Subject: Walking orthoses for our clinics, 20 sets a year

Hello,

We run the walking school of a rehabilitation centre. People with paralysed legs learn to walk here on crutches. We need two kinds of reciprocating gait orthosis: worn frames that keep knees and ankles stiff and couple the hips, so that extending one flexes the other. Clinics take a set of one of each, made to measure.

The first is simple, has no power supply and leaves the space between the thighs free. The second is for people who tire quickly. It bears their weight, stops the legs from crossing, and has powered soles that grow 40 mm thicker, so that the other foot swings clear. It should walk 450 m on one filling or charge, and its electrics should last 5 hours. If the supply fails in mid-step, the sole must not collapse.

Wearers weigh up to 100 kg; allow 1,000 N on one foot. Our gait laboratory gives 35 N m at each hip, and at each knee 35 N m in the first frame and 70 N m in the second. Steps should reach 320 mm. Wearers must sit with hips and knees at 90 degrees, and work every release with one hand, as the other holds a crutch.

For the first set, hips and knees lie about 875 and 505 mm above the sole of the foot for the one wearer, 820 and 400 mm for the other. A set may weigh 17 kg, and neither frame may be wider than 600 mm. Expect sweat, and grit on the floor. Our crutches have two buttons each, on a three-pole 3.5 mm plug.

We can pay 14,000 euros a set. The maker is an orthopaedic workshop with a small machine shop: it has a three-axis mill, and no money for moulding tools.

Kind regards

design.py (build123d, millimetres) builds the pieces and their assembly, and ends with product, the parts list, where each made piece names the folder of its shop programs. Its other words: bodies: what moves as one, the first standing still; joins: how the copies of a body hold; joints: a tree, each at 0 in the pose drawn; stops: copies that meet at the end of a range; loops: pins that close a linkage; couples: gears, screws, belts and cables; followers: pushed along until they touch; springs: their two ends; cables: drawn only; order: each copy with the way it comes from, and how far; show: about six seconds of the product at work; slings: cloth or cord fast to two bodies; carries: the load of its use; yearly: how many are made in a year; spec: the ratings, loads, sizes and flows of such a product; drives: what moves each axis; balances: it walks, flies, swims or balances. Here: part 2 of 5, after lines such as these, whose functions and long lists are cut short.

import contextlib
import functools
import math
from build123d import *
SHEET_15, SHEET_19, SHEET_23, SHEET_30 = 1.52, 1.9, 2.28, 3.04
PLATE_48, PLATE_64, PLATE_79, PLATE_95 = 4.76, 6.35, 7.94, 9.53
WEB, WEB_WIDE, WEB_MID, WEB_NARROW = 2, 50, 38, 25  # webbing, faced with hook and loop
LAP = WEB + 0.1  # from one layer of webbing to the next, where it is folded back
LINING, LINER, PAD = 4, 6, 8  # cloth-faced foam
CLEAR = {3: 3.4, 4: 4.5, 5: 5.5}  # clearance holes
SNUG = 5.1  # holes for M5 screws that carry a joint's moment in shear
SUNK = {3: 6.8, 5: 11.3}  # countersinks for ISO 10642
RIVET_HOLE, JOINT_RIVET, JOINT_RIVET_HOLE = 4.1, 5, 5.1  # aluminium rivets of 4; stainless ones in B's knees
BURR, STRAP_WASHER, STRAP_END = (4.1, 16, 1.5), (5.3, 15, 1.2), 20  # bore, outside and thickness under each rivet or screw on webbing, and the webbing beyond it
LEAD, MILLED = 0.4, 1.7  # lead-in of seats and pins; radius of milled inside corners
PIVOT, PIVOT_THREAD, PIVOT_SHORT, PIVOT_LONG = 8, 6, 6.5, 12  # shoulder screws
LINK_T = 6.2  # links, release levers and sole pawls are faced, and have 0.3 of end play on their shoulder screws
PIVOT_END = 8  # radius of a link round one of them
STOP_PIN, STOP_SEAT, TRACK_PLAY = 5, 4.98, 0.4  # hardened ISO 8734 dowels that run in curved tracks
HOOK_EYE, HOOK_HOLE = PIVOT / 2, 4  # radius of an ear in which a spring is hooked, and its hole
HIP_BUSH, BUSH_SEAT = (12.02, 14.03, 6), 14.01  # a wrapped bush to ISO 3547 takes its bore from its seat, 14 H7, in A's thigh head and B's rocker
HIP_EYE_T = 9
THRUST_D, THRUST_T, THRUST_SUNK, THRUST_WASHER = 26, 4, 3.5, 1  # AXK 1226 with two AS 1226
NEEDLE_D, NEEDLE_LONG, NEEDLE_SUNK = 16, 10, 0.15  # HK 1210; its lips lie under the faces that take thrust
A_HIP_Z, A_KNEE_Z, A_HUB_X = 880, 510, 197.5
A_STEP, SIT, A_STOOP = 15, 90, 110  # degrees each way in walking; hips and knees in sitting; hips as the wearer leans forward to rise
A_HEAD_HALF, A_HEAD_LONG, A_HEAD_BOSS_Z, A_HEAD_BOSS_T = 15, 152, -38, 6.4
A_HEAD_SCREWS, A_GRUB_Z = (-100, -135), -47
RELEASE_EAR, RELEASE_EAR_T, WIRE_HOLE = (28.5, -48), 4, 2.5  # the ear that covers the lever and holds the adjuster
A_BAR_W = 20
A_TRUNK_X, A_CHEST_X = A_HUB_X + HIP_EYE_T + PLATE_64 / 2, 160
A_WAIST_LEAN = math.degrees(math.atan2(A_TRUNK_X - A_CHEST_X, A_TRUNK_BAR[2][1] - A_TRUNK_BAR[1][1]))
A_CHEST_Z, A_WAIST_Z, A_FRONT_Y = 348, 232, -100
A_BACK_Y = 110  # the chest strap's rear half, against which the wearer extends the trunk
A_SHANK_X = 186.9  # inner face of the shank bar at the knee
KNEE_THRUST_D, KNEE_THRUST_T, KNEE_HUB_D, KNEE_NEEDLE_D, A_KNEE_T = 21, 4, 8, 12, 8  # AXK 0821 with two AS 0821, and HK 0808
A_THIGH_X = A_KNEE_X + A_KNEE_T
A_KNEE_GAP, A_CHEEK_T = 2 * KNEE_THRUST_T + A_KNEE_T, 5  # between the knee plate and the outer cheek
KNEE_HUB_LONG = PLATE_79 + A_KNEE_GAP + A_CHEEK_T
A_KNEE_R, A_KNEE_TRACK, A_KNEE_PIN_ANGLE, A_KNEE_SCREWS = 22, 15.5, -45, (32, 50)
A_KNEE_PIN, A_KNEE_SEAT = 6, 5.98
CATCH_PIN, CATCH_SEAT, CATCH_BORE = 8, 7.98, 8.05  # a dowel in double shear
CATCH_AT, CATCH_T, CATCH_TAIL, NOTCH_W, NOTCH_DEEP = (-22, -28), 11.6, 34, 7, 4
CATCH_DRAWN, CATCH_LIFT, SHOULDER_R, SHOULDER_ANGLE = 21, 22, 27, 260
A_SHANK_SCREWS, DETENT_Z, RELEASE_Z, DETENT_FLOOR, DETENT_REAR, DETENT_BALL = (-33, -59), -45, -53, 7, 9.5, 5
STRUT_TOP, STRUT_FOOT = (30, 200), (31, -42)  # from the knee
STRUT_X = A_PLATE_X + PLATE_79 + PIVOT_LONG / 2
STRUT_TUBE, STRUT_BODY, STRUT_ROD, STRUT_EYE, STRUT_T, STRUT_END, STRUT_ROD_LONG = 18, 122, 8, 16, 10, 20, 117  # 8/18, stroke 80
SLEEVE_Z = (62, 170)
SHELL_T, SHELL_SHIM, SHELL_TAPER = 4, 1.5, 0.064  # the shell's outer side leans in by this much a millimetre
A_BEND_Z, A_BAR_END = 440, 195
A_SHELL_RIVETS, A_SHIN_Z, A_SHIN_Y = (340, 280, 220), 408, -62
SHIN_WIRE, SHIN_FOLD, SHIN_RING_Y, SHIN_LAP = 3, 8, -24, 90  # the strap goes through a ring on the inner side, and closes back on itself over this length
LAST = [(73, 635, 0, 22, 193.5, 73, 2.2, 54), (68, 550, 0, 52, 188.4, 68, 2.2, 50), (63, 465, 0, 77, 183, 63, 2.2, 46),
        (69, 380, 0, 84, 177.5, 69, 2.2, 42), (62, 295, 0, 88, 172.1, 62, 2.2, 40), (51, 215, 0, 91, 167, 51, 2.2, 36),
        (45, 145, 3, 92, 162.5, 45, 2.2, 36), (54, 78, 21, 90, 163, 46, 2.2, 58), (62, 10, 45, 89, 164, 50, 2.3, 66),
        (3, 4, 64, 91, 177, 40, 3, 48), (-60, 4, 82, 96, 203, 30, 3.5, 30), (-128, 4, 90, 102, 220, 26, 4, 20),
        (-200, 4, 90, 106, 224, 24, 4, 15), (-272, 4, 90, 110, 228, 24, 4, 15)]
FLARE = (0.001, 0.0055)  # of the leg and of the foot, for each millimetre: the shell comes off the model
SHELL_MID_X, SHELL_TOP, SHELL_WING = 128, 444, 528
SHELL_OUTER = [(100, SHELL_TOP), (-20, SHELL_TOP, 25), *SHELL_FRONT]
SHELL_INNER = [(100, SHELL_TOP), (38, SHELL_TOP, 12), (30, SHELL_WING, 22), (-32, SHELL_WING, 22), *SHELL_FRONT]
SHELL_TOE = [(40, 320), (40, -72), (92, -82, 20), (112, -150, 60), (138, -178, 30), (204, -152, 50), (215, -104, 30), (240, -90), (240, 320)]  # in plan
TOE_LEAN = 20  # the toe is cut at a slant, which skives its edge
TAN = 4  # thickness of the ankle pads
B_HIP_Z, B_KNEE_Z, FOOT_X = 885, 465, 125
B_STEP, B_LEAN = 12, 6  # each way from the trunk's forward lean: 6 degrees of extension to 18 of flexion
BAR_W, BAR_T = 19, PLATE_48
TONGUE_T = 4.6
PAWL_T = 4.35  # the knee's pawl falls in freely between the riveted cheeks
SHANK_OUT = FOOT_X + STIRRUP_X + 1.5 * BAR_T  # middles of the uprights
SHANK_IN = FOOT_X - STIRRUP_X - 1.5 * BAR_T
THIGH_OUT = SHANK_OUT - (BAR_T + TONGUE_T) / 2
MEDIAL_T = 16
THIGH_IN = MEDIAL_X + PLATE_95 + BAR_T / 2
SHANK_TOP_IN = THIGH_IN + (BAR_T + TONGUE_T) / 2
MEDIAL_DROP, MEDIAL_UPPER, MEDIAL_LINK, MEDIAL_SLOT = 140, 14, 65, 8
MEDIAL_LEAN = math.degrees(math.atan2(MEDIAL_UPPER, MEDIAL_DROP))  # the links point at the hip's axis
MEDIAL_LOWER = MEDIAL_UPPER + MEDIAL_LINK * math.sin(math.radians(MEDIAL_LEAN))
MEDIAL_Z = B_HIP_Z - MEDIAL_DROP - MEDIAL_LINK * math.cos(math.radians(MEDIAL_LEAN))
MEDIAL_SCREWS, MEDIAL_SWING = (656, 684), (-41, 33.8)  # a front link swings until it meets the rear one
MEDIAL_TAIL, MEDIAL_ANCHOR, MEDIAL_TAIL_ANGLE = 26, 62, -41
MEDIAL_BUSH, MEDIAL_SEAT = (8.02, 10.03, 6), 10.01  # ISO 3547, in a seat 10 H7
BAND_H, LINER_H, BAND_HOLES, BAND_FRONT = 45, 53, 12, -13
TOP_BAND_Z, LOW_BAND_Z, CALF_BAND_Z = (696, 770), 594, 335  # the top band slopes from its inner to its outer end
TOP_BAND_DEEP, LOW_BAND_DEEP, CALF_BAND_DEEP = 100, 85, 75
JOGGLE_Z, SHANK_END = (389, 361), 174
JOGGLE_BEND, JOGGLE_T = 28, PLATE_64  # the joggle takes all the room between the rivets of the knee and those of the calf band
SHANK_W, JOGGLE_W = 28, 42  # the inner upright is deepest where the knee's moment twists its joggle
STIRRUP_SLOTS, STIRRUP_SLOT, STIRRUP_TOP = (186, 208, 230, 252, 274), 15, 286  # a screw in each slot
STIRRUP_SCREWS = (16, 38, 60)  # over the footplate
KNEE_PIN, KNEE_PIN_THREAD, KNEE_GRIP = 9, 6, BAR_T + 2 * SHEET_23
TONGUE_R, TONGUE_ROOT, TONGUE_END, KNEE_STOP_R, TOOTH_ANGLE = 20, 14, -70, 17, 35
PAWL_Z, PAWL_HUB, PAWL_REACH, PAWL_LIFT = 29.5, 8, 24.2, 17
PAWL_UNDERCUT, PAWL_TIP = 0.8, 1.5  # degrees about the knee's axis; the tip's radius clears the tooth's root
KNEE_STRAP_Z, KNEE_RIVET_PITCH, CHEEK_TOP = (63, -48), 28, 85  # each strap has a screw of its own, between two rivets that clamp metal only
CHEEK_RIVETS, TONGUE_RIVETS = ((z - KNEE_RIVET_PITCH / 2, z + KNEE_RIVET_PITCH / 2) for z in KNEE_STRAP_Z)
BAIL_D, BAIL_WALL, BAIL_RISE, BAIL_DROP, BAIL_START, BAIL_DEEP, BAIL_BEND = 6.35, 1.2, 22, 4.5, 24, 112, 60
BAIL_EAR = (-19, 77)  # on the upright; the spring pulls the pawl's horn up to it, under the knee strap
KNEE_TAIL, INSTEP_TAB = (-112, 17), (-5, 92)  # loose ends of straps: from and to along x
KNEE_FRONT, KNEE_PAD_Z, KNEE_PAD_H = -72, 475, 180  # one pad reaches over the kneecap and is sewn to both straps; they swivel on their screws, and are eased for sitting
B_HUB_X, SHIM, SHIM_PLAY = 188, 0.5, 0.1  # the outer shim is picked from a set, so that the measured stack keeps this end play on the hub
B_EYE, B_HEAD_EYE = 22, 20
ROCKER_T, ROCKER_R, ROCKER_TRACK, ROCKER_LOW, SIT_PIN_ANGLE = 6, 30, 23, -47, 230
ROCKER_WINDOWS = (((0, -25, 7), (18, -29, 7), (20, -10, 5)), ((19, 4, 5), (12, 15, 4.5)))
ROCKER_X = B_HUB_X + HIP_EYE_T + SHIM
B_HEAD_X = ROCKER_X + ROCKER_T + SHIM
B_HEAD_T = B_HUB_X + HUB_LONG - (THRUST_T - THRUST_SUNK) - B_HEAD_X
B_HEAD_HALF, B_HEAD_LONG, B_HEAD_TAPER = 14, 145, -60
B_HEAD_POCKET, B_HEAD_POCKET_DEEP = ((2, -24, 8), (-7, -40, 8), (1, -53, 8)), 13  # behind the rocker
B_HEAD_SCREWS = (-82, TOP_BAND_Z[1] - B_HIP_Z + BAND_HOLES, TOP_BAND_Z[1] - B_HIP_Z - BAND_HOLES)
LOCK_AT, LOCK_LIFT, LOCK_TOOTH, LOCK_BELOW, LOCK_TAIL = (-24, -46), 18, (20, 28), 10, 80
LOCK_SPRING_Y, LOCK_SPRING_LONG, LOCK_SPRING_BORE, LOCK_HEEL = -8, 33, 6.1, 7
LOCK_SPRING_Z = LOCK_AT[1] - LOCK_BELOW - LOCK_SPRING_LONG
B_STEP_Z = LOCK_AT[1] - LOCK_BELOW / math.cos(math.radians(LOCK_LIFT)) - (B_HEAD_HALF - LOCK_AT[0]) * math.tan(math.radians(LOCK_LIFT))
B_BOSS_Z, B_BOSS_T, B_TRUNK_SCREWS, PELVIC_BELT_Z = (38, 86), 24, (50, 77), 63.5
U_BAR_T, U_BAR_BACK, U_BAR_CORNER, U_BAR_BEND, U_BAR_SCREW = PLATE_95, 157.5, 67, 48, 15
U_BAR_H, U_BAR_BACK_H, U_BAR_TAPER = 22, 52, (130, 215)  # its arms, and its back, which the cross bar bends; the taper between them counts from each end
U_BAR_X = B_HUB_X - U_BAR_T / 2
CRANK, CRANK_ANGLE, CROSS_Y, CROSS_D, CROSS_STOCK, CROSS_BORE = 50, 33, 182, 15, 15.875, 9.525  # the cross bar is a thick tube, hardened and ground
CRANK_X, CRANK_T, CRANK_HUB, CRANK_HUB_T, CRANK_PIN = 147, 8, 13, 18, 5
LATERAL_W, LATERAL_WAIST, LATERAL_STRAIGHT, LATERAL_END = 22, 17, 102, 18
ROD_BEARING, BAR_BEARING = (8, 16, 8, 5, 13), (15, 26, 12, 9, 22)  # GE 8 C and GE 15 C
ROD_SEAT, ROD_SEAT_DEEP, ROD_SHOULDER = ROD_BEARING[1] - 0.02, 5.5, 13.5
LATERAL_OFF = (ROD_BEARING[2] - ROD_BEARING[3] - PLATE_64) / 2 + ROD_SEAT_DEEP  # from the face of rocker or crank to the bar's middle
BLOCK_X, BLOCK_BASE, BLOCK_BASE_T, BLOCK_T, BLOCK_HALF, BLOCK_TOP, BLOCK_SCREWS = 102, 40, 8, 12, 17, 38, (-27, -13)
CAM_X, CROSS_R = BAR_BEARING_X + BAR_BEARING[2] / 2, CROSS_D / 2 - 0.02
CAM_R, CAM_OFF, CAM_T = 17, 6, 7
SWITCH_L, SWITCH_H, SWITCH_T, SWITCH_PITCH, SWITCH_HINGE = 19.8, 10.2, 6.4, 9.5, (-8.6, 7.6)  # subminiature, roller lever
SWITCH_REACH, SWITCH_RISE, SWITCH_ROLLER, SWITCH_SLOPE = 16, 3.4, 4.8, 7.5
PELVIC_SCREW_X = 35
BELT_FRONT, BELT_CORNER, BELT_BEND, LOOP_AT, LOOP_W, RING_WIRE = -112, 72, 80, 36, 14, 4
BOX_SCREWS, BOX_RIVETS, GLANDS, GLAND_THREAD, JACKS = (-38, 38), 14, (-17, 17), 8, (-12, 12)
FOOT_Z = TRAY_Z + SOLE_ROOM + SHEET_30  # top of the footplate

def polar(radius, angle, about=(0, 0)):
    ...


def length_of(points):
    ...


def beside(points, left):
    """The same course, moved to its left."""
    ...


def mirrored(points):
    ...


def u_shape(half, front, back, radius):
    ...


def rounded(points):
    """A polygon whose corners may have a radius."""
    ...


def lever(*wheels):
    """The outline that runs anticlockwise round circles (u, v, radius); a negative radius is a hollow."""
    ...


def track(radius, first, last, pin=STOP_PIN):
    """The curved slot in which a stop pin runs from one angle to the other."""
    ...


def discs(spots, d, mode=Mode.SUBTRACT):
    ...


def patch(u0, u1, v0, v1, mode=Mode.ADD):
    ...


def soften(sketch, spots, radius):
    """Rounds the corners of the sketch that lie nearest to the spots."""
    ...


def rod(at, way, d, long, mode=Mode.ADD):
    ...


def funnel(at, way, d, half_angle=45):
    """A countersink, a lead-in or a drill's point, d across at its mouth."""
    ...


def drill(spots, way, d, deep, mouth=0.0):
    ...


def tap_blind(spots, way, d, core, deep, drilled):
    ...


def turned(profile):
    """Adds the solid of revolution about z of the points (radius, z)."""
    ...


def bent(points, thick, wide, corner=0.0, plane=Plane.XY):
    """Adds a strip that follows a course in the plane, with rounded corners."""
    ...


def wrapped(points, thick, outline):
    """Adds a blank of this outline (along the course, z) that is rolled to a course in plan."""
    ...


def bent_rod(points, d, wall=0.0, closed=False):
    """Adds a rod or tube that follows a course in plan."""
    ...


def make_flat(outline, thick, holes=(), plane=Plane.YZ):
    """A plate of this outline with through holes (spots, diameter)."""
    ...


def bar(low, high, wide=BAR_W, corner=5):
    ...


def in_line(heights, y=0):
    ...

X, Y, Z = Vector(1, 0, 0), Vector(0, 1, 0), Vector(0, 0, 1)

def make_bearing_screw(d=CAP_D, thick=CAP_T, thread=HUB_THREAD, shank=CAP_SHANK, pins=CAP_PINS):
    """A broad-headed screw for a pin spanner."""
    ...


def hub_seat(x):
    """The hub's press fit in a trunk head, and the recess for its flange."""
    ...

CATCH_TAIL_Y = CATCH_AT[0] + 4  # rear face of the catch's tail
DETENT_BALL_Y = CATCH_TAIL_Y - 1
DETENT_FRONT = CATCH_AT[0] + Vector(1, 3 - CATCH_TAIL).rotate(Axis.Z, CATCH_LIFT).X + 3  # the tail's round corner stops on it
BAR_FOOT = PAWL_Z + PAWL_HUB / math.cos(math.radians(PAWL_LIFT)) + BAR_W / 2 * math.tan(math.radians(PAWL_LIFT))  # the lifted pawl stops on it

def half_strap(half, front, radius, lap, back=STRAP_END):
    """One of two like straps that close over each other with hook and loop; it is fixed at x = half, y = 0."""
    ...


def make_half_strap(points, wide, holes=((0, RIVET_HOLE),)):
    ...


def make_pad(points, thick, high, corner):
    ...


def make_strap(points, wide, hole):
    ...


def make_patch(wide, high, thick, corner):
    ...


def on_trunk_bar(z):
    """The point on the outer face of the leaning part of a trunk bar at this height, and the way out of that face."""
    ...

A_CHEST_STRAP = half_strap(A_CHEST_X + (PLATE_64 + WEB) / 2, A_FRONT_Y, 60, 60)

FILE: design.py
A_BACK_STRAP = u_shape(A_CHEST_X - (PLATE_64 + WEB) / 2, -STRAP_END, A_BACK_Y, 90)
A_CHEST_PAD = [(-135, A_FRONT_Y + 18), (-117, A_FRONT_Y + (WEB + PAD) / 2, 50), (117, A_FRONT_Y + (WEB + PAD) / 2, 50), (135, A_FRONT_Y + 18)]
A_CHEST_PAD_H, A_WAIST_PAD_H, A_WAIST_PAD_Z, A_WAIST_PAD_HALF, A_WAIST_LAP = 62, 50, 210, 138, 200
A_CHEST_TAB = [(0, STRAP_END), (0, -14, 8), (38, -24)]


def make_a_chest_strap():
    return make_half_strap(A_CHEST_STRAP, WEB_WIDE)


def make_a_back_strap():
    with BuildPart() as strap:
        bent(A_BACK_STRAP, WEB, WEB_WIDE, 4)
        drill([(-A_CHEST_X, 0, 0)], X, RIVET_HOLE, 2 * A_CHEST_X)
    return strap.part


def make_a_chest_pad():
    return make_pad(A_CHEST_PAD, PAD, A_CHEST_PAD_H, 10)


def make_a_chest_tab():
    return make_strap(A_CHEST_TAB, WEB_WIDE, RIVET_HOLE)


def waist_course(outer):
    """A half of the belt in the plane of its rivet, and how far along the belt it stops sloping down from the leaning bar."""
    at, out = on_trunk_bar(A_WAIST_Z)
    at += out * WEB / 2
    slant = (at.Z - A_WAIST_PAD_Z) / out.Z
    level = at.X - slant * out.X + A_WAIST_LAP / 2
    points = [(0, STRAP_END), (0, A_FRONT_Y - WEB * outer, 35), (-slant - level * out.X - WEB_MID / 2, A_FRONT_Y - WEB * outer)]
    return points, length_of([*points[:2], (-slant, points[2][1])]), level


def make_a_waist_half(outer):
    """The left half, the closure, lies on the right one with hook and loop."""
    points, knee, level = waist_course(outer)
    middle = [(1, 0), (knee, 0, 60), polar(level, A_WAIST_LEAN if outer else -A_WAIST_LEAN, (knee, 0))]
    (a, b, c), (d, f, g) = (beside(middle, way * WEB_MID / 2) for way in (1, -1))
    with BuildPart() as strap:
        wrapped(points, WEB, [(*a, 4), b, (*c, 6), (*g, 6), f, (*d, 4)])
        drill([(-WEB, 0, 0)], X, RIVET_HOLE, 2 * WEB)
    return strap.part


def make_a_waist_pad():
    return make_patch(2 * A_WAIST_PAD_HALF, A_WAIST_PAD_H, LINER, 14)


def make_a_waist_lining():
    return make_patch(2 * A_WAIST_PAD_HALF + 4, A_WAIST_PAD_H, LINING, 14)


# ================================================================ A: knee and shank

def make_a_thigh_bar():
    half, top, low = A_BAR_W / 2, A_HIP_Z - A_KNEE_Z + A_HEAD_BOSS_Z - 3.2, A_KNEE_SCREWS[0] - 10
    outline = lever((4 - half, low + 4, 4), (half - 4, low + 4, 4), (half + 10, STRUT_TOP[1] - 21, -10), (*STRUT_TOP, 9), (half + 6, STRUT_TOP[1] + 16, -6),
                    (half - 4, top - 4, 4), (4 - half, top - 4, 4))
    screws = in_line([A_HIP_Z - A_KNEE_Z + z for z in A_HEAD_SCREWS])
    return make_flat(outline, PLATE_79, [(in_line(A_KNEE_SCREWS), SNUG), (screws, 5), ([STRUT_TOP], PIVOT_THREAD)])


CATCH_REACH, SHEATH_Z = -CATCH_AT[1], RELEASE_Z + 1


def catch_tooth(play):
    """The catch's tooth in standing or, with play, its notch; the flanks are arcs about the catch's pivot."""
    with BuildSketch() as tooth:
        discs([CATCH_AT], 2 * CATCH_REACH + NOTCH_W + play, Mode.ADD)
        discs([CATCH_AT], 2 * CATCH_REACH - NOTCH_W - play)
        patch(-SHOULDER_R - 1, NOTCH_DEEP - A_KNEE_R + 7 * play, -10, 10, Mode.INTERSECT)
        fillet(tooth.vertices().sort_by(Axis.X)[-2:], MILLED if play else 0.6)
    return tooth.sketch


def make_a_knee_head():
    half, top, rim = A_BAR_W / 2, A_KNEE_SCREWS[1] + 9, (0, 0, A_KNEE_R)
    with BuildPart() as head:
        with BuildSketch(Plane.YZ) as outline:
            add(lever(rim, (*polar(SHOULDER_R - 6, SHOULDER_ANGLE), 6), rim, (half + 12, 27, -12), (half - 5, top - 5, 5), (5 - half, top - 5, 5), (-half - 12, 27, -12)))
            add(track(A_KNEE_TRACK, A_KNEE_PIN_ANGLE, A_KNEE_PIN_ANGLE + SIT, A_KNEE_PIN), mode=Mode.SUBTRACT)
            add([catch_tooth(0.2).rotate(Axis.Z, angle) for angle in (0, SIT)], mode=Mode.SUBTRACT)  # a notch for standing and one for sitting
            soften(outline, [polar(A_KNEE_R, 180 + way * 10) for way in (1, -1)] + [polar(A_KNEE_R + 1.5, 190 + SIT)], 1.3)
            soften(outline, [polar(SHOULDER_R, SHOULDER_ANGLE)], 0.6)
            discs(in_line(A_KNEE_SCREWS), 5)
        extrude(amount=A_KNEE_T)
        drill([(A_KNEE_T, 0, 0)], -X, KNEE_NEEDLE_D - 0.02, A_KNEE_T, KNEE_NEEDLE_D + 2 * LEAD)
    return head.part


def make_a_knee_plate():
    low, pin = A_SHANK_SCREWS[1], polar(A_KNEE_TRACK, A_KNEE_PIN_ANGLE)
    outline = lever((0, 0, 16), (*CATCH_AT, PIVOT_END), (0, low + 2, 10), (*STRUT_FOOT, PIVOT_END), (33, -21, -12))
    return make_flat(outline, PLATE_79, [([(0, 0)], KNEE_HUB_D - 0.03), ([pin], A_KNEE_SEAT), ([CATCH_AT], CATCH_SEAT), ([STRUT_FOOT], PIVOT_THREAD), (in_line(A_SHANK_SCREWS), SNUG)])


KNEE_RACE = KNEE_HUB_D / 2 - 0.005
KNEE_HUB_PROFILE = [(2.5, -2), (7, -2), (7, 0), (KNEE_RACE, 0), (KNEE_RACE, KNEE_HUB_LONG - LEAD), (KNEE_RACE - LEAD, KNEE_HUB_LONG), (2.5, KNEE_HUB_LONG)]


def make_a_knee_hub():
    with BuildPart() as hub:
        turned(KNEE_HUB_PROFILE)
    return hub.part


def make_a_knee_screw():
    return make_bearing_screw(22, 3, 5, 10, 14)


def make_a_knee_catch():
    """The hip's wire draws its tail back; a finger on the tail does the same. The wire's swaged ends are left undrawn"""
    y, z = CATCH_AT
    with BuildPart() as catch:
        with BuildSketch(Plane.YZ) as outline:
            discs([CATCH_AT], 15, Mode.ADD)
            add(rounded([(y - 7, z), (y - 7, 8, 3), (y, 8, 1), (y, z)]))  # arm, which lies on the head's rim
            add(rounded([(y - 4, z), (y - 4, z - CATCH_TAIL, 3), (CATCH_TAIL_Y, z - CATCH_TAIL, 3), (CATCH_TAIL_Y, z)]))
            add(catch_tooth(0))
            soften(outline, [(y, z + 7.5), (y - 4, z - 6.3), (y + 4, z - 6.3)], 2)
            soften(outline, [(y, way * NOTCH_W / 2) for way in (1, -1)], MILLED)
            discs([CATCH_AT], CATCH_BORE)
        extrude(amount=CATCH_T)
        seat = DETENT_BALL_Y - 0.28 * DETENT_BALL  # the ball lies in the drill's point
        drill([(CATCH_T / 2, CATCH_TAIL_Y, DETENT_Z)], -Y, DETENT_BALL + 0.1, CATCH_TAIL_Y - seat)
        funnel((CATCH_T / 2, seat, DETENT_Z), -Y, DETENT_BALL + 0.1, 59)
        drill([(CATCH_T / 2, CATCH_TAIL_Y, RELEASE_Z)], -Y, WIRE_HOLE, 8)
    return catch.part


def make_a_detent_block(side=1):
    """Nut for the shank bar's screws, seat of the catch's spring and end of the release cable's sheath. Its cheek closes the knee's fork, and carries the outer ends of hub and catch pin."""
    top, low, middle = -SHOULDER_R - 1, A_SHANK_SCREWS[1] - 6, CATCH_T / 2
    with BuildPart() as block:
        with BuildSketch(Plane.YZ):
            add(rounded([(DETENT_FRONT, top, 3), (DETENT_FRONT, low, 3), (DETENT_REAR, low, 3), (DETENT_REAR, top, 3)]))
        extrude(amount=A_KNEE_GAP)
        with BuildSketch(Plane.YZ.offset(A_KNEE_GAP)):
            add(lever((0, 0, 13), (*CATCH_AT, 9), (DETENT_FRONT - 10, -48, -10), (DETENT_FRONT + 3, low + 3, 3), (DETENT_REAR - 3, low + 3, 3), (DETENT_REAR + 20, -30, -20)))
        extrude(amount=A_CHEEK_T)
        rod((A_KNEE_GAP, *CATCH_AT), -X, 12, A_KNEE_GAP - CATCH_T - 0.2)  # keeps the catch in line
        drill([(0, *CATCH_AT)], X, CATCH_SEAT, A_KNEE_GAP + A_CHEEK_T)
        drill([(A_KNEE_GAP, 0, 0)], X, KNEE_HUB_D + 0.02, A_CHEEK_T, KNEE_HUB_D + 0.02 + 2 * LEAD)
        tap_blind([(0, 0, z) for z in A_SHANK_SCREWS], X, 5, 4.2, 12.5, 15)
        drill([(middle, DETENT_FRONT, DETENT_Z)], Y, DETENT_BALL + 0.1, DETENT_FLOOR - DETENT_FRONT, 7)  # the mouths let spring and wire follow the tail's arc
        drill([(middle, DETENT_FRONT, SHEATH_Z)], Y, WIRE_HOLE, DETENT_REAR - DETENT_FRONT, 5)
        drill([(middle, DETENT_REAR, SHEATH_Z)], -Y, 4.2, 4)
        funnel((middle, DETENT_REAR - 4, SHEATH_Z), -Y, 4.2, 59)
        if side < 0:
            mirror(about=Plane.YZ, mode=Mode.REPLACE)
    return block.part


def shank_x(z):
    """The inner face of the shank bar, where it leans."""
    return A_SHANK_X + (z - A_BEND_Z) * SHELL_TAPER


SHANK_OUTWARD = Vector(1, 0, -SHELL_TAPER).normalized()
A_SHANK_BAR = beside([(A_SHANK_X, A_KNEE_Z - 20), (A_SHANK_X, A_BEND_Z, 30), (shank_x(A_BAR_END), A_BAR_END)], PLATE_64 / 2)


def make_a_shank_bar():
    with BuildPart() as upright:
        bent(A_SHANK_BAR, PLATE_64, A_BAR_W, 8, Plane.XZ)
        drill([(A_SHANK_X, 0, A_KNEE_Z + z) for z in A_SHANK_SCREWS], X, SNUG, PLATE_64, SUNK[5])  # flush, beside the leg
        drill([(shank_x(z), 0, z) for z in (A_SHIN_Z, *A_SHELL_RIVETS)], SHANK_OUTWARD, RIVET_HOLE, PLATE_64)
    return upright.part


def make_a_shell_shim():
    """Rubber between bar and shell; its origin is at the strap's rivet."""
    rivets = [(z - A_SHIN_Z) / SHANK_OUTWARD.X for z in (A_SHIN_Z, *A_SHELL_RIVETS)]
    return make_flat(bar(rivets[-1] - 14, 14, 14, 6), SHELL_SHIM, [(in_line(rivets), RIVET_HOLE)])


def on_last(row, angle):
    """A point of the leg model: row counts along it, angle round it from the back or sole."""
    k = min(max(math.floor(row), 1), len(LAST) - 3)
    t = row - k
    weights = ((1 - t) ** 3, 3 * t ** 3 - 6 * t * t + 4, -3 * t ** 3 + 3 * t * t + 3 * t + 1, t ** 3)
    y, z, lean, x0, x1, depth, full, more = (sum(w * v for w, v in zip(weights, column)) / 6 for column in zip(*LAST[k - 1:k + 3]))
    turn = math.radians(min(abs(angle), 90))
    reach = (math.sin(turn) ** full + abs(math.cos(turn)) ** full) ** (-1 / full)
    rise = depth * (1 - reach * math.cos(turn)) + max(abs(angle) - 90, 0) / 45 * more
    across = math.copysign((x1 - x0) / 2 * reach * math.sin(turn), angle) * (1 + (FLARE[0] + (FLARE[1] - FLARE[0]) * lean / 90) * (rise - depth))
    return Vector((x0 + x1) / 2 + across, y - rise * math.cos(math.radians(lean)), z + rise * math.sin(math.radians(lean)))


def over_last(row, angle, off):
    along, across = on_last(row + 0.05, angle) - on_last(row - 0.05, angle), on_last(row, angle + 2) - on_last(row, angle - 2)
    return on_last(row, angle) + across.cross(along).normalized() * off


@functools.cache
def last_skin(off):
    return Face.make_surface_from_array_of_points([[over_last(k / 5, a, off) for a in range(-135, 136, 9)] for k in range(3, 64)], tol=0.08, min_deg=3)


SHIN_INNER_X, SHIN_INNER_Z, SHIN_INNER_LEAN, SHIN_INNER_OFF = 75.9, 415, 5, 1  # the rivet in the shell's inner side, where the flat webbing stands off its curved face
SHIN_INWARD = -X.rotate(Axis.Y, -SHIN_INNER_LEAN)


def make_a_shell(side=1):
    skins = [last_skin(0), last_skin(SHELL_T)]
    with BuildPart() as trim:
        extrude(Plane.YZ.offset(SHELL_MID_X) * rounded(SHELL_OUTER), amount=120)
        extrude(Plane.YZ.offset(SHELL_MID_X) * rounded(SHELL_INNER), amount=-120)
        extrude(Rot(X=TOE_LEAN) * rounded(SHELL_TOE), amount=600, both=True, mode=Mode.INTERSECT)
    with BuildPart() as shell:
        add(Solid(Shell(skins + [Face.make_surface_from_curves(a, b) for a, b in zip(*(skin.edges() for skin in skins))])).fix())
        add(trim.part, mode=Mode.INTERSECT)
        drill([(shank_x(z), 0, z) for z in (A_SHIN_Z, *A_SHELL_RIVETS)], -SHANK_OUTWARD, CLEAR[4], 9)
        drill([(SHIN_INNER_X, 0, SHIN_INNER_Z)], -SHIN_INWARD, CLEAR[4], 9)
        if side < 0:
            mirror(about=Plane.YZ, mode=Mode.REPLACE)
    return shell.part


# Tan pads inside a shell: course in plan, thickness, outline (along it, z). The calf pad reaches round over both rivets of the shin strap.
CALF_PAD = [(83.3, -14), (85.5, 30, 70), (103, 63.4, 36), (157.6, 63.4, 36), (175.1, 30, 70), (177.3, -14)]
TAN_PADS = {
    "outer ankle": ([(136, 43.3), (151.5, 37, 25), (162.8, 5.3, 36), (182.8, -28.3)], TAN, [(2, 202, 12), (2, 92, 60), (70, 26, 7), (86, 38, 7), (33, 104, 50), (33, 202, 12)]),
    "inner ankle": ([(92.5, 4), (98, 27, 30), (113, 42.5)], TAN, [(2, 202, 9), (2, 72, 5), (16, 76, 5), (32, 120, 60), (32, 202, 9)]),
    "calf": (CALF_PAD, LINER, [(1, 428, 8), (1, 395, 8), (length_of(CALF_PAD) - 1, 395, 8), (length_of(CALF_PAD) - 1, 428, 8)]),
}
RIVET_COVER = (18, 192, 368)  # width, lower and upper end


def make_tan_pad(kind, side=1):
    with BuildPart() as pad:
        wrapped(*TAN_PADS[kind])
        if side < 0:
            mirror(about=Plane.YZ, mode=Mode.REPLACE)
    return pad.part


def make_a_rivet_cover():
    wide, low, high = RIVET_COVER
    return make_flat(bar(low - A_SHIN_Z, high - A_SHIN_Z, wide, 8), LINER)


SHIN_HALF = (shank_x(A_SHIN_Z) + PLATE_64 - SHIN_INNER_X + WEB) / 2
SHIN_CORNER, SHIN_TURN_Y = 34, SHIN_RING_Y - LOOP_W + SHIN_FOLD / 2
A_SHIN_PAD = [(-50, A_SHIN_Y + 25), (-36, A_SHIN_Y + (WEB + PAD) / 2, 26), (36, A_SHIN_Y + (WEB + PAD) / 2, 26), (50, A_SHIN_Y + 25)]
A_SHIN_TAB, A_SHIN_TAB_RISE = (124, WEB_NARROW), 8

def shin_course():
    """From the bar round the shin, through the ring and back on itself, part of the way round the outer corner."""
    inner, back, front, radius = 20, -SHIN_HALF - SHIN_FOLD, A_SHIN_Y - LAP, SHIN_CORNER + LAP
    turn = math.degrees((SHIN_LAP - (2 * SHIN_HALF - inner - SHIN_CORNER)) / radius)
    corner = (SHIN_HALF - SHIN_CORNER + radius * math.tan(math.radians(turn / 2)), front)
    return [(SHIN_HALF, STRAP_END), (SHIN_HALF, A_SHIN_Y, SHIN_CORNER), (-SHIN_HALF, A_SHIN_Y, inner), (-SHIN_HALF, SHIN_TURN_Y, SHIN_FOLD / 2), (back, SHIN_TURN_Y, SHIN_FOLD / 2),
            (back, front, inner + 4), (*corner, radius), polar(corner[0] - SHIN_HALF + SHIN_CORNER + 5, turn, corner)]


def make_a_shin_strap():
    return make_strap(shin_course(), WEB_MID, RIVET_HOLE)


def make_a_shin_tab():
    return make_patch(*A_SHIN_TAB, WEB, 4)


def make_a_shin_pad():
    """Its two lobes lie on either side of the kneecap's tendon."""
    long = length_of(A_SHIN_PAD)
    with BuildPart() as pad:
        wrapped(A_SHIN_PAD, PAD, [(1, -14, 8), (28, -36, 30), (long - 28, -36, 30), (long - 1, -14, 8), (long - 1, 16, 8), (long - 28, 42, 14),
                                  (long / 2, 24, 22), (28, 42, 14), (1, 16, 8)])
    return pad.part


A_SLEEVE_X = (STRUT_X - STRUT_TUBE / 2 - 2, A_THIGH_X + PLATE_79 + WEB / 2)
A_SLEEVE = [(A_SLEEVE_X[1], 0.3), (A_SLEEVE_X[1], 59, 10), (A_SLEEVE_X[0], 59, 10), (A_SLEEVE_X[0], 12, 10), (A_THIGH_X - 5, -11, 4), (A_SLEEVE_X[1], -11, 3), (A_SLEEVE_X[1], -0.3)]


def make_a_strut_sleeve():
    with BuildPart() as sleeve:
        bent(A_SLEEVE, WEB, SLEEVE_Z[1] - SLEEVE_Z[0])
    return sleeve.part


# ================================================================ B: hip and rear linkage

def make_b_trunk_head():
    low, top = B_BOSS_Z
    with BuildPart() as head:
        with BuildSketch(Plane.YZ):
            add(lever((0, 0, B_EYE), (10, top - 6, 6), (-10, top - 6, 6)))
        extrude(amount=B_BOSS_T)
        with BuildSketch(Plane.YZ.offset(HIP_EYE_T)):
            patch(-30, 30, -30, low)  # room for rocker and thigh head
        extrude(amount=B_BOSS_T, mode=Mode.SUBTRACT)
        with BuildSketch(Plane.YZ):
            add(bar(low + 3.8, top + 10, BAR_W + 0.2, 4))  # channel for the upright
        extrude(amount=BAR_T, mode=Mode.SUBTRACT)
        hub_seat(0)
        drill([(0, 0, ROCKER_TRACK)], X, STOP_SEAT, HIP_EYE_T)
        drill([(0, way * U_BAR_SCREW, 0) for way in (1, -1)] + [(0, 0, z) for z in (*B_TRUNK_SCREWS, PELVIC_BELT_Z)], X, 5, B_BOSS_T)
    return head.part


CRANK_AT = polar(CRANK, CRANK_ANGLE - 90)  # the rockers' and the left crank's pin; the right crank points the other way
LOCK_ROOTS = [(LOCK_AT[0] + reach, ROCKER_LOW) for reach in LOCK_TOOTH]


def lock_tooth(play):
    with BuildSketch() as tooth:
        discs([LOCK_AT], 2 * LOCK_TOOTH[1] + play, Mode.ADD)
        discs([LOCK_AT], 2 * LOCK_TOOTH[0] - play)
        patch(LOCK_AT[0], 20, ROCKER_LOW - 3, ROCKER_LOW + 5 + 7 * play, Mode.INTERSECT)
        fillet(tooth.vertices().sort_by(Axis.Y)[-2:], MILLED if play else 0.6)
    return tooth.sketch


def make_b_rocker():
    """It lies square to the thigh; what meets the trunk is turned by the trunk's lean."""
    pin = polar(CRANK, CRANK_ANGLE + B_LEAN - 90)
    with BuildPart() as rocker:
        with BuildSketch(Plane.YZ) as outline:
            add(lever((0, 0, ROCKER_R), (-10, ROCKER_LOW + 3, 3), (*pin, pin[1] - ROCKER_LOW)))
            add(track(ROCKER_TRACK, 90 + B_LEAN - B_STEP, 90 + B_LEAN + B_STEP), mode=Mode.SUBTRACT)  # walking, on the trunk head's pin
            add(track(ROCKER_TRACK, SIT_PIN_ANGLE - SIT, SIT_PIN_ANGLE), mode=Mode.SUBTRACT)  # sitting, for the thigh head's pin
            add(lock_tooth(0.2), mode=Mode.SUBTRACT)
            soften(outline, LOCK_ROOTS, 1.9)
            discs([pin], PIVOT_THREAD)
            add([lever(*window) for window in ROCKER_WINDOWS], mode=Mode.SUBTRACT)
        extrude(amount=ROCKER_T)
        drill([(ROCKER_T, 0, 0)], -X, BUSH_SEAT, ROCKER_T, BUSH_SEAT + 2 * LEAD)
    return rocker.part


def make_b_lock_lever():
    """In sitting its heel rests on the thigh head, which keeps the spring pressed; the rocker's flank lifts the tooth as the wearer rises."""
    (y, z), heel = LOCK_AT, -B_HEAD_HALF - 0.3
    with BuildPart() as lock:
        with BuildSketch(Plane.YZ) as outline:
            discs([LOCK_AT], 2 * PIVOT_END, Mode.ADD)
            add(rounded([(y - PIVOT_END, z - LOCK_BELOW, 7), (y + LOCK_TAIL, z - LOCK_BELOW, 4), (y + LOCK_TAIL, ROCKER_LOW, 4), (y, ROCKER_LOW), (y - PIVOT_END, z)]))
            add(rounded([(heel - LOCK_HEEL, z), (heel - LOCK_HEEL, B_STEP_Z - 6, 3), (heel, B_STEP_Z - 6, 2), (heel, z - 4)]))
            add(lock_tooth(0))
            soften(outline, [(y + PIVOT_END, ROCKER_LOW), *LOCK_ROOTS, (heel, z - LOCK_BELOW), (heel - LOCK_HEEL, z - LOCK_BELOW)], MILLED)
            discs([LOCK_AT], PIVOT)
        extrude(amount=ROCKER_T)
    return lock.part


B_HEAD_FLOOR = THIGH_OUT + BAR_T / 2 - B_HEAD_X
B_HEAD_SLOPE = [(B_HEAD_T, B_HEAD_TAPER), (0, -B_HEAD_LONG)]  # (x, z) of the outer face


def step_z(y):
    """The sloping step of the thigh head, on which the opened lock lies."""
    return B_STEP_Z + (B_HEAD_HALF - y) * math.tan(math.radians(LOCK_LIFT))


def make_b_thigh_head(side=1):
    half = B_HEAD_HALF
    outline = lever((0, 0, B_HEAD_EYE), (*LOCK_AT, 9), (-half - 10, -67, -10), (8 - half, 8 - B_HEAD_LONG, 8), (half - 8, 8 - B_HEAD_LONG, 8), (half + 30, -32, -30))
    with BuildPart() as head:
        with BuildSketch(Plane.YZ):
            add(outline)
        extrude(amount=B_HEAD_T)
        with BuildSketch(Plane.YZ):
            add(outline)
            add(rounded([(-half, -B_HEAD_LONG - 1), (half, -B_HEAD_LONG - 1), (half, step_z(half)), (-half, step_z(-half))]), mode=Mode.INTERSECT)
        extrude(amount=B_HEAD_FLOOR - 2)
        with BuildSketch(Plane.YZ.offset(B_HEAD_FLOOR)):
            patch(-BAR_W / 2 - 0.1, BAR_W / 2 + 0.1, -B_HEAD_LONG - 1, 0)  # channel for the upright
        extrude(amount=-2, mode=Mode.SUBTRACT)
        extrude(Plane.YZ * lever(*B_HEAD_POCKET), amount=B_HEAD_POCKET_DEEP, dir=X, mode=Mode.SUBTRACT)
        extrude(Plane.XZ * rounded([*B_HEAD_SLOPE, (B_HEAD_T, -B_HEAD_LONG)]), amount=30, both=True, mode=Mode.SUBTRACT)
        drill([(0, 0, 0)], X, NEEDLE_D - 0.02, B_HEAD_T, NEEDLE_D + 2 * LEAD)
        drill([(B_HEAD_T, 0, 0)], -X, THRUST_D + 0.4, THRUST_SUNK)
        drill([(0, *polar(ROCKER_TRACK, SIT_PIN_ANGLE))], X, STOP_SEAT, B_HEAD_T)
        drill([(0, *LOCK_AT)], X, PIVOT_THREAD, B_HEAD_T)
        drill([(-SHIM - ROCKER_T / 2, LOCK_SPRING_Y, LOCK_SPRING_Z)], Z, LOCK_SPRING_BORE, LOCK_SPRING_LONG)
        drill([(B_HEAD_FLOOR, 0, z) for z in B_HEAD_SCREWS], X, 5, 30)
        if side < 0:
            mirror(about=Plane.YZ, mode=Mode.REPLACE)
    return head.part


U_BAR = [(-U_BAR_X, -28), (-U_BAR_X, U_BAR_BACK - U_BAR_CORNER, U_BAR_BEND), (U_BAR_CORNER - U_BAR_X, U_BAR_BACK, U_BAR_BEND),
         (U_BAR_X - U_BAR_CORNER, U_BAR_BACK, U_BAR_BEND), (U_BAR_X, U_BAR_BACK - U_BAR_CORNER, U_BAR_BEND), (U_BAR_X, -28)]
BOX_OUT = Vector(1, 1, 0).normalized()
BOX_PLANE = Plane(Vector(U_BAR_X - U_BAR_CORNER / 2, U_BAR_BACK - U_BAR_CORNER / 2) + BOX_OUT * U_BAR_T / 2, x_dir=(-1, 1, 0), z_dir=BOX_OUT)
U_BAR_IN, U_BAR_FRONT = U_BAR_X - U_BAR_T / 2, U_BAR_BACK - U_BAR_T / 2


def girdle_screws():
    """Where the pelvic girdle is screwed to the U-bar's inner face, and the way outward."""
    return [(Vector(s * U_BAR_IN, 0, 0), X * s) for s in (1, -1)] + [(Vector(s * PELVIC_SCREW_X, U_BAR_FRONT, 0), Y) for s in (1, -1)]


def make_b_u_bar():
    end = [(1, U_BAR_H / 2, 10), (U_BAR_TAPER[0], U_BAR_H / 2, 100), (U_BAR_TAPER[1], U_BAR_BACK_H / 2, 100)]
    top = end + [(length_of(U_BAR) - along, z, radius) for along, z, radius in end[::-1]]
    with BuildPart() as u_bar:
        wrapped(U_BAR, U_BAR_T, top + [(along, -z, radius) for along, z, radius in top[::-1]])
        for s in (1, -1):
            drill([(s * U_BAR_IN, way * U_BAR_SCREW, 0) for way in (1, -1)], X * s, SNUG, U_BAR_T, SUNK[5])
            drill([(s * (BLOCK_X + x), U_BAR_FRONT, 0) for x in BLOCK_SCREWS], Y, CLEAR[5], U_BAR_T, SUNK[5])
            drill([BOX_PLANE.from_local_coords((s * BOX_RIVETS, 0, 0))], -BOX_OUT, RIVET_HOLE, U_BAR_T)
        for at, out in girdle_screws():
            drill([at], out, 5, U_BAR_T)
    return u_bar.part


def crank_pin(side):
    return CROSS_Y + side * CRANK_AT[0], side * CRANK_AT[1]


def lateral_course(side):
    """From the rocker's pin (y = 0) to the crank's."""
    front, rear, long = side * (ROCKER_X - LATERAL_OFF), side * (CRANK_X + LATERAL_OFF), math.dist(CRANK_AT, crank_pin(side))
    return [(front, -LATERAL_W / 2), (front, LATERAL_STRAIGHT, 13), (rear, long - LATERAL_END, 13), (rear, long + LATERAL_W / 2)]


def lateral_seats(side):
    """The mouths of the front and the rear bearing seat, and the way into each."""
    (front, _), *_, (rear, end) = lateral_course(side)
    return [(Vector(x, y) - way * PLATE_64 / 2, way) for x, y, way in ((front, 0, X * side), (rear, end - LATERAL_W / 2, -X * side))]


def make_b_lateral_bar(side):
    points, eye_r, hollow = lateral_course(side), LATERAL_W / 2, 6
    long, off = points[-1][1] - eye_r, LATERAL_WAIST / 2 + hollow
    outline = lever((0, 0, eye_r), (10, -off, -hollow), (long - 10, -off, -hollow), (long, 0, eye_r), (long - 10, off, -hollow), (10, off, -hollow))
    with BuildPart() as link:
        bent([(points[0][0], -LATERAL_W), *points[1:-1], (points[-1][0], long + LATERAL_W)], PLATE_64, LATERAL_W + 2)
        extrude(Plane.YZ * outline, amount=B_HEAD_X, both=True, mode=Mode.INTERSECT)
        for mouth, way in lateral_seats(side):
            drill([mouth], way, ROD_SHOULDER, PLATE_64)
            drill([mouth], way, ROD_SEAT, ROD_SEAT_DEEP, ROD_SEAT + 2 * LEAD)
    return link.part


CRANK_PIN_X = CRANK_HUB_T - 5  # from the crank's outer face


def make_b_cross_bar():
    with BuildPart() as shaft:
        end = [(CROSS_R, CRANK_X - LEAD), (CROSS_R - LEAD, CRANK_X), (CROSS_BORE / 2, CRANK_X)]
        turned([(x, -z) for x, z in end[::-1]] + end)
        drill([(0, CROSS_D / 2, s * (CRANK_X - CRANK_PIN_X)) for s in (1, -1)], -Y, CRANK_PIN - 0.02, CROSS_D)
    return shaft.part


def make_b_crank():
    """Its outer face is x = 0, and its arm hangs down."""
    with BuildPart() as crank:
        with BuildSketch(Plane.YZ):
            add(lever((0, 0, CRANK_HUB), (0, -CRANK, PIVOT_END)))
            discs([(0, -CRANK)], PIVOT_THREAD)
        extrude(amount=-CRANK_T)
        rod((0, 0, 0), -X, 2 * CRANK_HUB, CRANK_HUB_T)
        drill([(-CRANK_HUB_T, 0, 0)], X, CROSS_D, CRANK_HUB_T, CROSS_D + 2 * LEAD)
        drill([(-CRANK_PIN_X, CRANK_HUB, 0)], -Y, CRANK_PIN - 0.02, 2 * CRANK_HUB)
    return crank.part


ROLLER_AT = polar(math.hypot(SWITCH_REACH, SWITCH_RISE), SWITCH_SLOPE + math.degrees(math.atan2(SWITCH_RISE, SWITCH_REACH)), SWITCH_HINGE)
SWITCH_AT = (CAM_OFF - ROLLER_AT[0], CAM_R + SWITCH_ROLLER / 2 + ROLLER_AT[1])  # (y, z) from the cross bar
BLOCK_FOOT = U_BAR_BACK + U_BAR_T / 2 - CROSS_Y


def make_b_bearing_block():
    """Carries the cross bar close to its crank, and a limit switch on its outer face; its foot reaches inward along the U-bar."""
    half, face = BLOCK_HALF, Plane.YZ.offset(BLOCK_T / 2)
    _, outside, _, wide, ball = BAR_BEARING
    with BuildPart() as block:
        with BuildSketch(face):
            add(rounded([(BLOCK_FOOT, -half), (half, -half, 15), (half, BLOCK_TOP, 8), (BLOCK_FOOT, BLOCK_TOP, 8)]))
            discs([(SWITCH_AT[0] + way * SWITCH_PITCH / 2, SWITCH_AT[1]) for way in (1, -1)], 2)
            discs([(0, 0)], ball + 1)
        extrude(amount=-BLOCK_T)
        with BuildSketch(face):
            patch(BLOCK_FOOT, BLOCK_FOOT + BLOCK_BASE_T - 1.5, -half, half)
        extrude(amount=-BLOCK_BASE)
        drill([face.origin], -X, outside - 0.02, wide, outside - 0.02 + 2 * LEAD)
        drill([(x, BLOCK_FOOT, 0) for x in BLOCK_SCREWS], Y, 5, BLOCK_BASE_T)
    return block.part


def make_b_switch_cam():
    with BuildPart() as cam:
        with BuildSketch(Plane.YZ):
            discs([(CAM_OFF, 0)], 2 * CAM_R, Mode.ADD)
            discs([(0, 0)], CROSS_D)
        extrude(amount=CAM_T)
        drill([(CAM_T / 2, CAM_OFF + CAM_R, 0)], -Y, 4, CAM_OFF + CAM_R)
    return cam.part


# ================================================================ B: medial link

def make_b_medial_block():
    outline = lever((-MEDIAL_UPPER, 0, PIVOT_END), (MEDIAL_UPPER, 0, PIVOT_END))
    return make_flat(outline, MEDIAL_T, [([(-MEDIAL_UPPER, 0), (MEDIAL_UPPER, 0)], PIVOT_THREAD)])


def make_b_medial_link(slot=0):
    """One of the four has a slot, so that they don't bind."""
    with BuildPart() as link:
        with BuildSketch(Plane.YZ):
            add(lever((0, slot / 2, PIVOT_END), (0, -MEDIAL_LINK, PIVOT_END)))
            discs(in_line((0, -MEDIAL_LINK)), PIVOT)
            if slot:
                SlotCenterToCenter(slot, PIVOT + 0.1, rotation=90, mode=Mode.SUBTRACT)
        extrude(amount=LINK_T)
    return link.part


def make_b_front_medial_link():
    """It runs on PTFE-lined bushes, so that friction leaves it within 2 degrees of upright."""
    lower = (0, -MEDIAL_LINK)
    tail = polar(MEDIAL_TAIL, MEDIAL_TAIL_ANGLE + MEDIAL_LEAN, lower)
    outline = lever((0, 0, PIVOT_END), (*lower, PIVOT_END), (*tail, HOOK_EYE), (PIVOT_END + 6, 6 - MEDIAL_LINK, -6))
    return make_flat(outline, LINK_T, [([(0, 0), lower], MEDIAL_SEAT), ([tail], HOOK_HOLE)])


MEDIAL_POST = polar(MEDIAL_ANCHOR, MEDIAL_TAIL_ANGLE, (-MEDIAL_LOWER, 0))


def make_b_medial_bracket():
    screws = [z - MEDIAL_Z for z in MEDIAL_SCREWS]
    outline = lever((-MEDIAL_LOWER, 0, 9), (0, screws[0], 9), (*MEDIAL_POST, 7), (MEDIAL_LOWER + 3, -21, -9), (MEDIAL_LOWER, 0, 9), (0, screws[1], 9))
    return make_flat(outline, PLATE_95, [([(-MEDIAL_LOWER, 0), (MEDIAL_LOWER, 0), MEDIAL_POST], PIVOT_THREAD), (in_line(screws), 5)])


# ================================================================ B: uprights, bands and knees

def band_holes(z):
    return z - BAND_HOLES, z + BAND_HOLES


def make_b_thigh_upright(inner):
    """Its origin is the knee's axis."""
    if inner:
        top, screws, rivets = TOP_BAND_Z[0] + 24, MEDIAL_SCREWS, [TOP_BAND_Z[0] + BAND_HOLES]
    else:
        top, screws, rivets = B_HIP_Z + B_STEP_Z - 2, [B_HIP_Z + z for z in B_HEAD_SCREWS], []
    top, half, (y, z) = top - B_KNEE_Z, BAR_W / 2, BAIL_EAR
    ear = [(-half, z + HOOK_EYE, 4), (y - HOOK_EYE, z + HOOK_EYE, HOOK_EYE), (y - HOOK_EYE, z - HOOK_EYE, HOOK_EYE), (-half, z - HOOK_EYE, 4)]
    with BuildPart() as upright:
        with BuildSketch(Plane.YZ):
            add(rounded([(-half, BAR_FOOT), (half, BAR_FOOT), (half, top, 5), (-half, top, 5), *ear]))
            discs(in_line([z - B_KNEE_Z for z in screws]), CLEAR[5])
            discs(in_line([z - B_KNEE_Z for z in (*rivets, *band_holes(LOW_BAND_Z))]), RIVET_HOLE)
            discs(in_line(CHEEK_RIVETS), JOINT_RIVET_HOLE)
            discs(in_line(KNEE_STRAP_Z[:1]), 5)
            discs([BAIL_EAR], HOOK_HOLE)
        extrude(amount=BAR_T / 2, both=True)
    return upright.part


SHANK_TOP = B_KNEE_Z + TONGUE_RIVETS[1] + 9
JOGGLE_TOP, JOGGLE_LOW = SHANK_TOP_IN + (JOGGLE_T - BAR_T) / 2, SHANK_IN - (JOGGLE_T - BAR_T) / 2  # it is thicker on the sides away from tongue and stirrup
INNER_SHANK = [(JOGGLE_TOP, SHANK_TOP), (JOGGLE_TOP, JOGGLE_Z[0], JOGGLE_BEND), (JOGGLE_LOW, JOGGLE_Z[1], JOGGLE_BEND), (JOGGLE_LOW, SHANK_END)]


def tapered_bar(low, high, *waist):
    """An upright that deepens from its ends to the corners (depth, z, radius)."""
    rear = [(BAR_W / 2, low, 5), *((deep / 2, z, radius) for deep, z, radius in waist), (BAR_W / 2, high, 5)]
    return rounded(rear + mirrored(rear[::-1]))


def make_b_outer_shank_upright():
    holes = [([B_KNEE_Z + z for z in TONGUE_RIVETS], JOINT_RIVET_HOLE), (band_holes(CALF_BAND_Z), RIVET_HOLE), ([*STIRRUP_SLOTS, B_KNEE_Z + KNEE_STRAP_Z[1]], 5)]
    outline = tapered_bar(SHANK_END, SHANK_TOP, (SHANK_W, STIRRUP_SLOTS[-2], 100), (SHANK_W, B_KNEE_Z + TONGUE_RIVETS[0], 30))
    return make_flat(outline, BAR_T, [(in_line(heights), d) for heights, d in holes])


def make_b_inner_shank_upright():
    outline = tapered_bar(SHANK_END, SHANK_TOP, (SHANK_W, STIRRUP_SLOTS[-2], 100), (JOGGLE_W, JOGGLE_Z[1] - 15, 100), (JOGGLE_W, JOGGLE_Z[0] + 15, 30))
    with BuildPart() as upright:
        bent(INNER_SHANK, JOGGLE_T, JOGGLE_W + 2, plane=Plane.XZ)
        extrude(Plane.YZ * outline, amount=FOOT_X, mode=Mode.INTERSECT)
        drill([(JOGGLE_TOP - JOGGLE_T / 2, 0, B_KNEE_Z + z) for z in TONGUE_RIVETS], X, JOINT_RIVET_HOLE, JOGGLE_T)
        drill([(JOGGLE_TOP - JOGGLE_T / 2, 0, B_KNEE_Z + KNEE_STRAP_Z[1])], X, 5, JOGGLE_T)
        drill([(JOGGLE_LOW - JOGGLE_T / 2, 0, z) for z in band_holes(CALF_BAND_Z)], X, RIVET_HOLE, JOGGLE_T)
        drill([(JOGGLE_LOW - JOGGLE_T / 2, 0, z) for z in STIRRUP_SLOTS], X, 5, JOGGLE_T)
    return upright.part


def make_b_stirrup():
    """The slots set the shank's length."""
    with BuildPart() as stirrup:
        with BuildSketch(Plane.YZ):
            add(tapered_bar(FOOT_Z + 4, STIRRUP_TOP, (SHANK_W, FOOT_Z + STIRRUP_SCREWS[-1] - 10, 100), (SHANK_W, STIRRUP_SLOTS[1], 100)))
            discs(in_line([FOOT_Z + z for z in STIRRUP_SCREWS]), 5)
            with Locations(*in_line(STIRRUP_SLOTS)):
                SlotOverall(STIRRUP_SLOT, CLEAR[5], rotation=90, mode=Mode.SUBTRACT)
        extrude(amount=BAR_T)
    return stirrup.part


THIGH_HALF, CALF_HALF = (THIGH_OUT - THIGH_IN - BAR_T - SHEET_19) / 2, (SHANK_OUT - SHANK_IN - BAR_T - SHEET_19) / 2
THIGH_MID = (THIGH_OUT + THIGH_IN) / 2
BANDS = {"top": u_shape(THIGH_HALF, BAND_FRONT, TOP_BAND_DEEP, 74), "low": u_shape(THIGH_HALF, BAND_FRONT, LOW_BAND_DEEP, 70),
         "calf": u_shape(CALF_HALF, BAND_FRONT, CALF_BAND_DEEP, 60)}
LINERS = {kind: beside(u_shape(-points[0][0], BAND_FRONT - 5, *points[1][1:]), -(SHEET_19 + LINER) / 2) for kind, points in BANDS.items()}


def make_b_band(kind):
    half = BANDS[kind][-1][0]
    with BuildPart() as band:
        bent(BANDS[kind], SHEET_19, BAND_H, 6)
        drill([(-half - 2, 0, z) for z in band_holes(0)], X, RIVET_HOLE, 2 * half + 4)
    return band.part


def make_b_liner(kind):
    with BuildPart() as liner:
        bent(LINERS[kind], LINER, LINER_H, 10)
    return liner.part


def sloping(points, high, level, corner):
    """The blank of the top band, which climbs from the crotch to the outer side."""
    long, (inner, outer), half = length_of(points), TOP_BAND_Z, high / 2
    return [(1, inner - half, corner), (level + 6, inner - half, 60), (long - level + 6, outer - half, 60), (long - 1, outer - half, corner),
            (long - 1, outer + half, corner), (long - level - 6, outer + half, 60), (level - 6, inner + half, 60), (1, inner + half, corner)]


def make_b_top_band(side=1):
    with BuildPart() as band:
        wrapped(BANDS["top"], SHEET_19, sloping(BANDS["top"], BAND_H, 44, 6))
        low, high = band_holes(TOP_BAND_Z[0])
        drill([(-THIGH_HALF - 2, 0, high)], X, RIVET_HOLE, 4)
        drill([(-THIGH_HALF - 2, 0, low)] + [(THIGH_HALF - 2, 0, z) for z in band_holes(TOP_BAND_Z[1])], X, CLEAR[5], 4)
        if side < 0:
            mirror(about=Plane.YZ, mode=Mode.REPLACE)
    return band.part


def make_b_top_liner(side=1):
    with BuildPart() as liner:
        wrapped(LINERS["top"], LINER, sloping(LINERS["top"], LINER_H, 48, 10))
        if side < 0:
            mirror(about=Plane.YZ, mode=Mode.REPLACE)
    return liner.part


PIN_HALF_ANGLE = math.degrees(math.asin(STOP_PIN / 2 / KNEE_STOP_R))
KNEE_STOP_ANGLE = TOOTH_ANGLE + SIT + PIN_HALF_ANGLE
KNEE_STOP = polar(KNEE_STOP_R, KNEE_STOP_ANGLE)
FLANK_CENTRE = polar(PAWL_Z, 90 + PAWL_UNDERCUT)


def make_b_knee_cheek():
    half = BAR_W / 2
    outline = lever((0, 0, 17), (half + 20, 36, -20), (half - 5, CHEEK_TOP - 5, 5), (5 - half, CHEEK_TOP - 5, 5), (-half - 20, 42, -20), (*KNEE_STOP, 7))
    return make_flat(outline, SHEET_23, [(in_line((0, PAWL_Z)), KNEE_PIN), ([KNEE_STOP], STOP_SEAT), (in_line(CHEEK_RIVETS), JOINT_RIVET_HOLE), (in_line(KNEE_STRAP_Z[:1]), CLEAR[5])])


def tongue_outline():
    """The pawl stands against the rear wall of the recess; the stop pin meets the front wall in standing, the rear one in sitting."""
    half, front = BAR_W / 2, KNEE_STOP_ANGLE + PIN_HALF_ANGLE
    with BuildSketch() as recess:
        add(rounded([(0, 0), polar(40, TOOTH_ANGLE - 5), polar(60, 90), polar(40, front)]))
        discs([(0, 0)], 2 * TONGUE_ROOT)
        with BuildSketch(mode=Mode.SUBTRACT):
            patch(0, 40, 0, PAWL_Z)
            discs([(0, PAWL_Z)], 2 * PAWL_REACH)
    with BuildSketch() as outline:
        add(lever((0, 0, TONGUE_R), (-half - 10, -24, -10), (4 - half, TONGUE_END + 4, 4), (half - 4, TONGUE_END + 4, 4), (half + 10, -24, -10)))
        add(recess.sketch, mode=Mode.SUBTRACT)
        soften(outline, [polar(TONGUE_ROOT, angle) for angle in (TOOTH_ANGLE, front)], 1.3)
    return outline.sketch


def make_b_knee_tongue():
    return make_flat(tongue_outline(), TONGUE_T, [([(0, 0)], KNEE_PIN), (in_line(TONGUE_RIVETS), JOINT_RIVET_HOLE), (in_line(KNEE_STRAP_Z[1:]), CLEAR[5])], Plane.YZ.offset(-TONGUE_T / 2))


def make_b_knee_pawl():
    pivot = (0, PAWL_Z)
    with BuildSketch() as nose:
        add(rounded([pivot, (3, 19), (10, 5), (22, 12), (12, PAWL_Z + 2)]))
        discs([FLANK_CENTRE], 2 * PAWL_REACH, Mode.INTERSECT)
        discs([(0, 0)], 2 * TONGUE_ROOT)  # the closed pawl rests on the floor of the recess
        soften(nose, [polar(TONGUE_ROOT, TOOTH_ANGLE)], PAWL_TIP)
        discs([polar(PAWL_Z, -90 - PAWL_LIFT, pivot)], 2 * TONGUE_R + 0.6)  # the tongue's rim passes under the lifted pawl
    with BuildPart() as pawl:
        with BuildSketch(Plane.YZ) as outline:
            add(nose.sketch)
            patch(0, 16, PAWL_Z, PAWL_Z + PAWL_HUB)
            add(lever((BAIL_EAR[0], PAWL_Z, HOOK_EYE), (*pivot, PAWL_HUB)))
            with Locations(Location(pivot, BAIL_RISE)):
                with Locations((BAIL_START - 2, -BAIL_DROP)):
                    RectangleRounded(32, 13, 2)
                with Locations((BAIL_START + 10 - BAIL_D / 2, -BAIL_DROP)):
                    SlotOverall(20, BAIL_D + 0.1, mode=Mode.SUBTRACT)  # the bail is welded into this
            soften(outline, [(2, PAWL_Z - PAWL_HUB), (16, PAWL_Z - 6), (14, PAWL_Z + PAWL_HUB)], 1.3)
            discs([pivot], KNEE_PIN)
            discs([(BAIL_EAR[0], PAWL_Z)], HOOK_HOLE)
        extrude(amount=PAWL_T / 2, both=True)
    return pawl.part


def make_b_knee_pin():
    """A shoulder nut."""
    r, long = KNEE_PIN / 2 - 0.02, KNEE_GRIP + 0.1
    with BuildPart() as pin:
        turned([(KNEE_PIN_THREAD / 2, 2), (6, 2), (7, 1), (7, 0), (r, 0), (r, LEAD - long), (r - LEAD, -long), (KNEE_PIN_THREAD / 2, -long)])
        with BuildSketch(Plane.XY.offset(2)):
            Rectangle(16, 1.6)
        extrude(amount=-1, mode=Mode.SUBTRACT)
    return pin.part


BAIL = u_shape((THIGH_OUT - THIGH_IN) / 2, BAIL_START, BAIL_DEEP, BAIL_BEND)


def make_b_bail():
    with BuildPart() as bail:
        bent_rod(BAIL, BAIL_D, BAIL_WALL)
    return bail.part


KNEE_STRAP_HALF = (THIGH_OUT - THIGH_IN + KNEE_GRIP + WEB) / 2
KNEE_STRAP = half_strap(KNEE_STRAP_HALF, KNEE_FRONT, 55, 28, 14)
KNEE_STRAP_HOLES = [(0, CLEAR[5]), *((way * KNEE_RIVET_PITCH / 2, 2 * JOINT_RIVET) for way in (1, -1))]  # for its screw, and clear of the rivets' heads
KNEE_PAD = [(-64, KNEE_FRONT + 24), (-48, KNEE_FRONT + WEB, 34), (48, KNEE_FRONT + WEB, 34), (64, KNEE_FRONT + 24)]
KNEE_LINING = beside(KNEE_PAD, (WEB + LINER) / 2)


def make_b_knee_strap():
    return make_half_strap(KNEE_STRAP, WEB_WIDE, KNEE_STRAP_HOLES)


def make_b_knee_strap_tail():
    return make_patch(KNEE_TAIL[1] - KNEE_TAIL[0], WEB_WIDE - 8, WEB, 4)


def make_b_knee_pad():
    return make_pad(KNEE_PAD, WEB, KNEE_PAD_H - 8, 12)
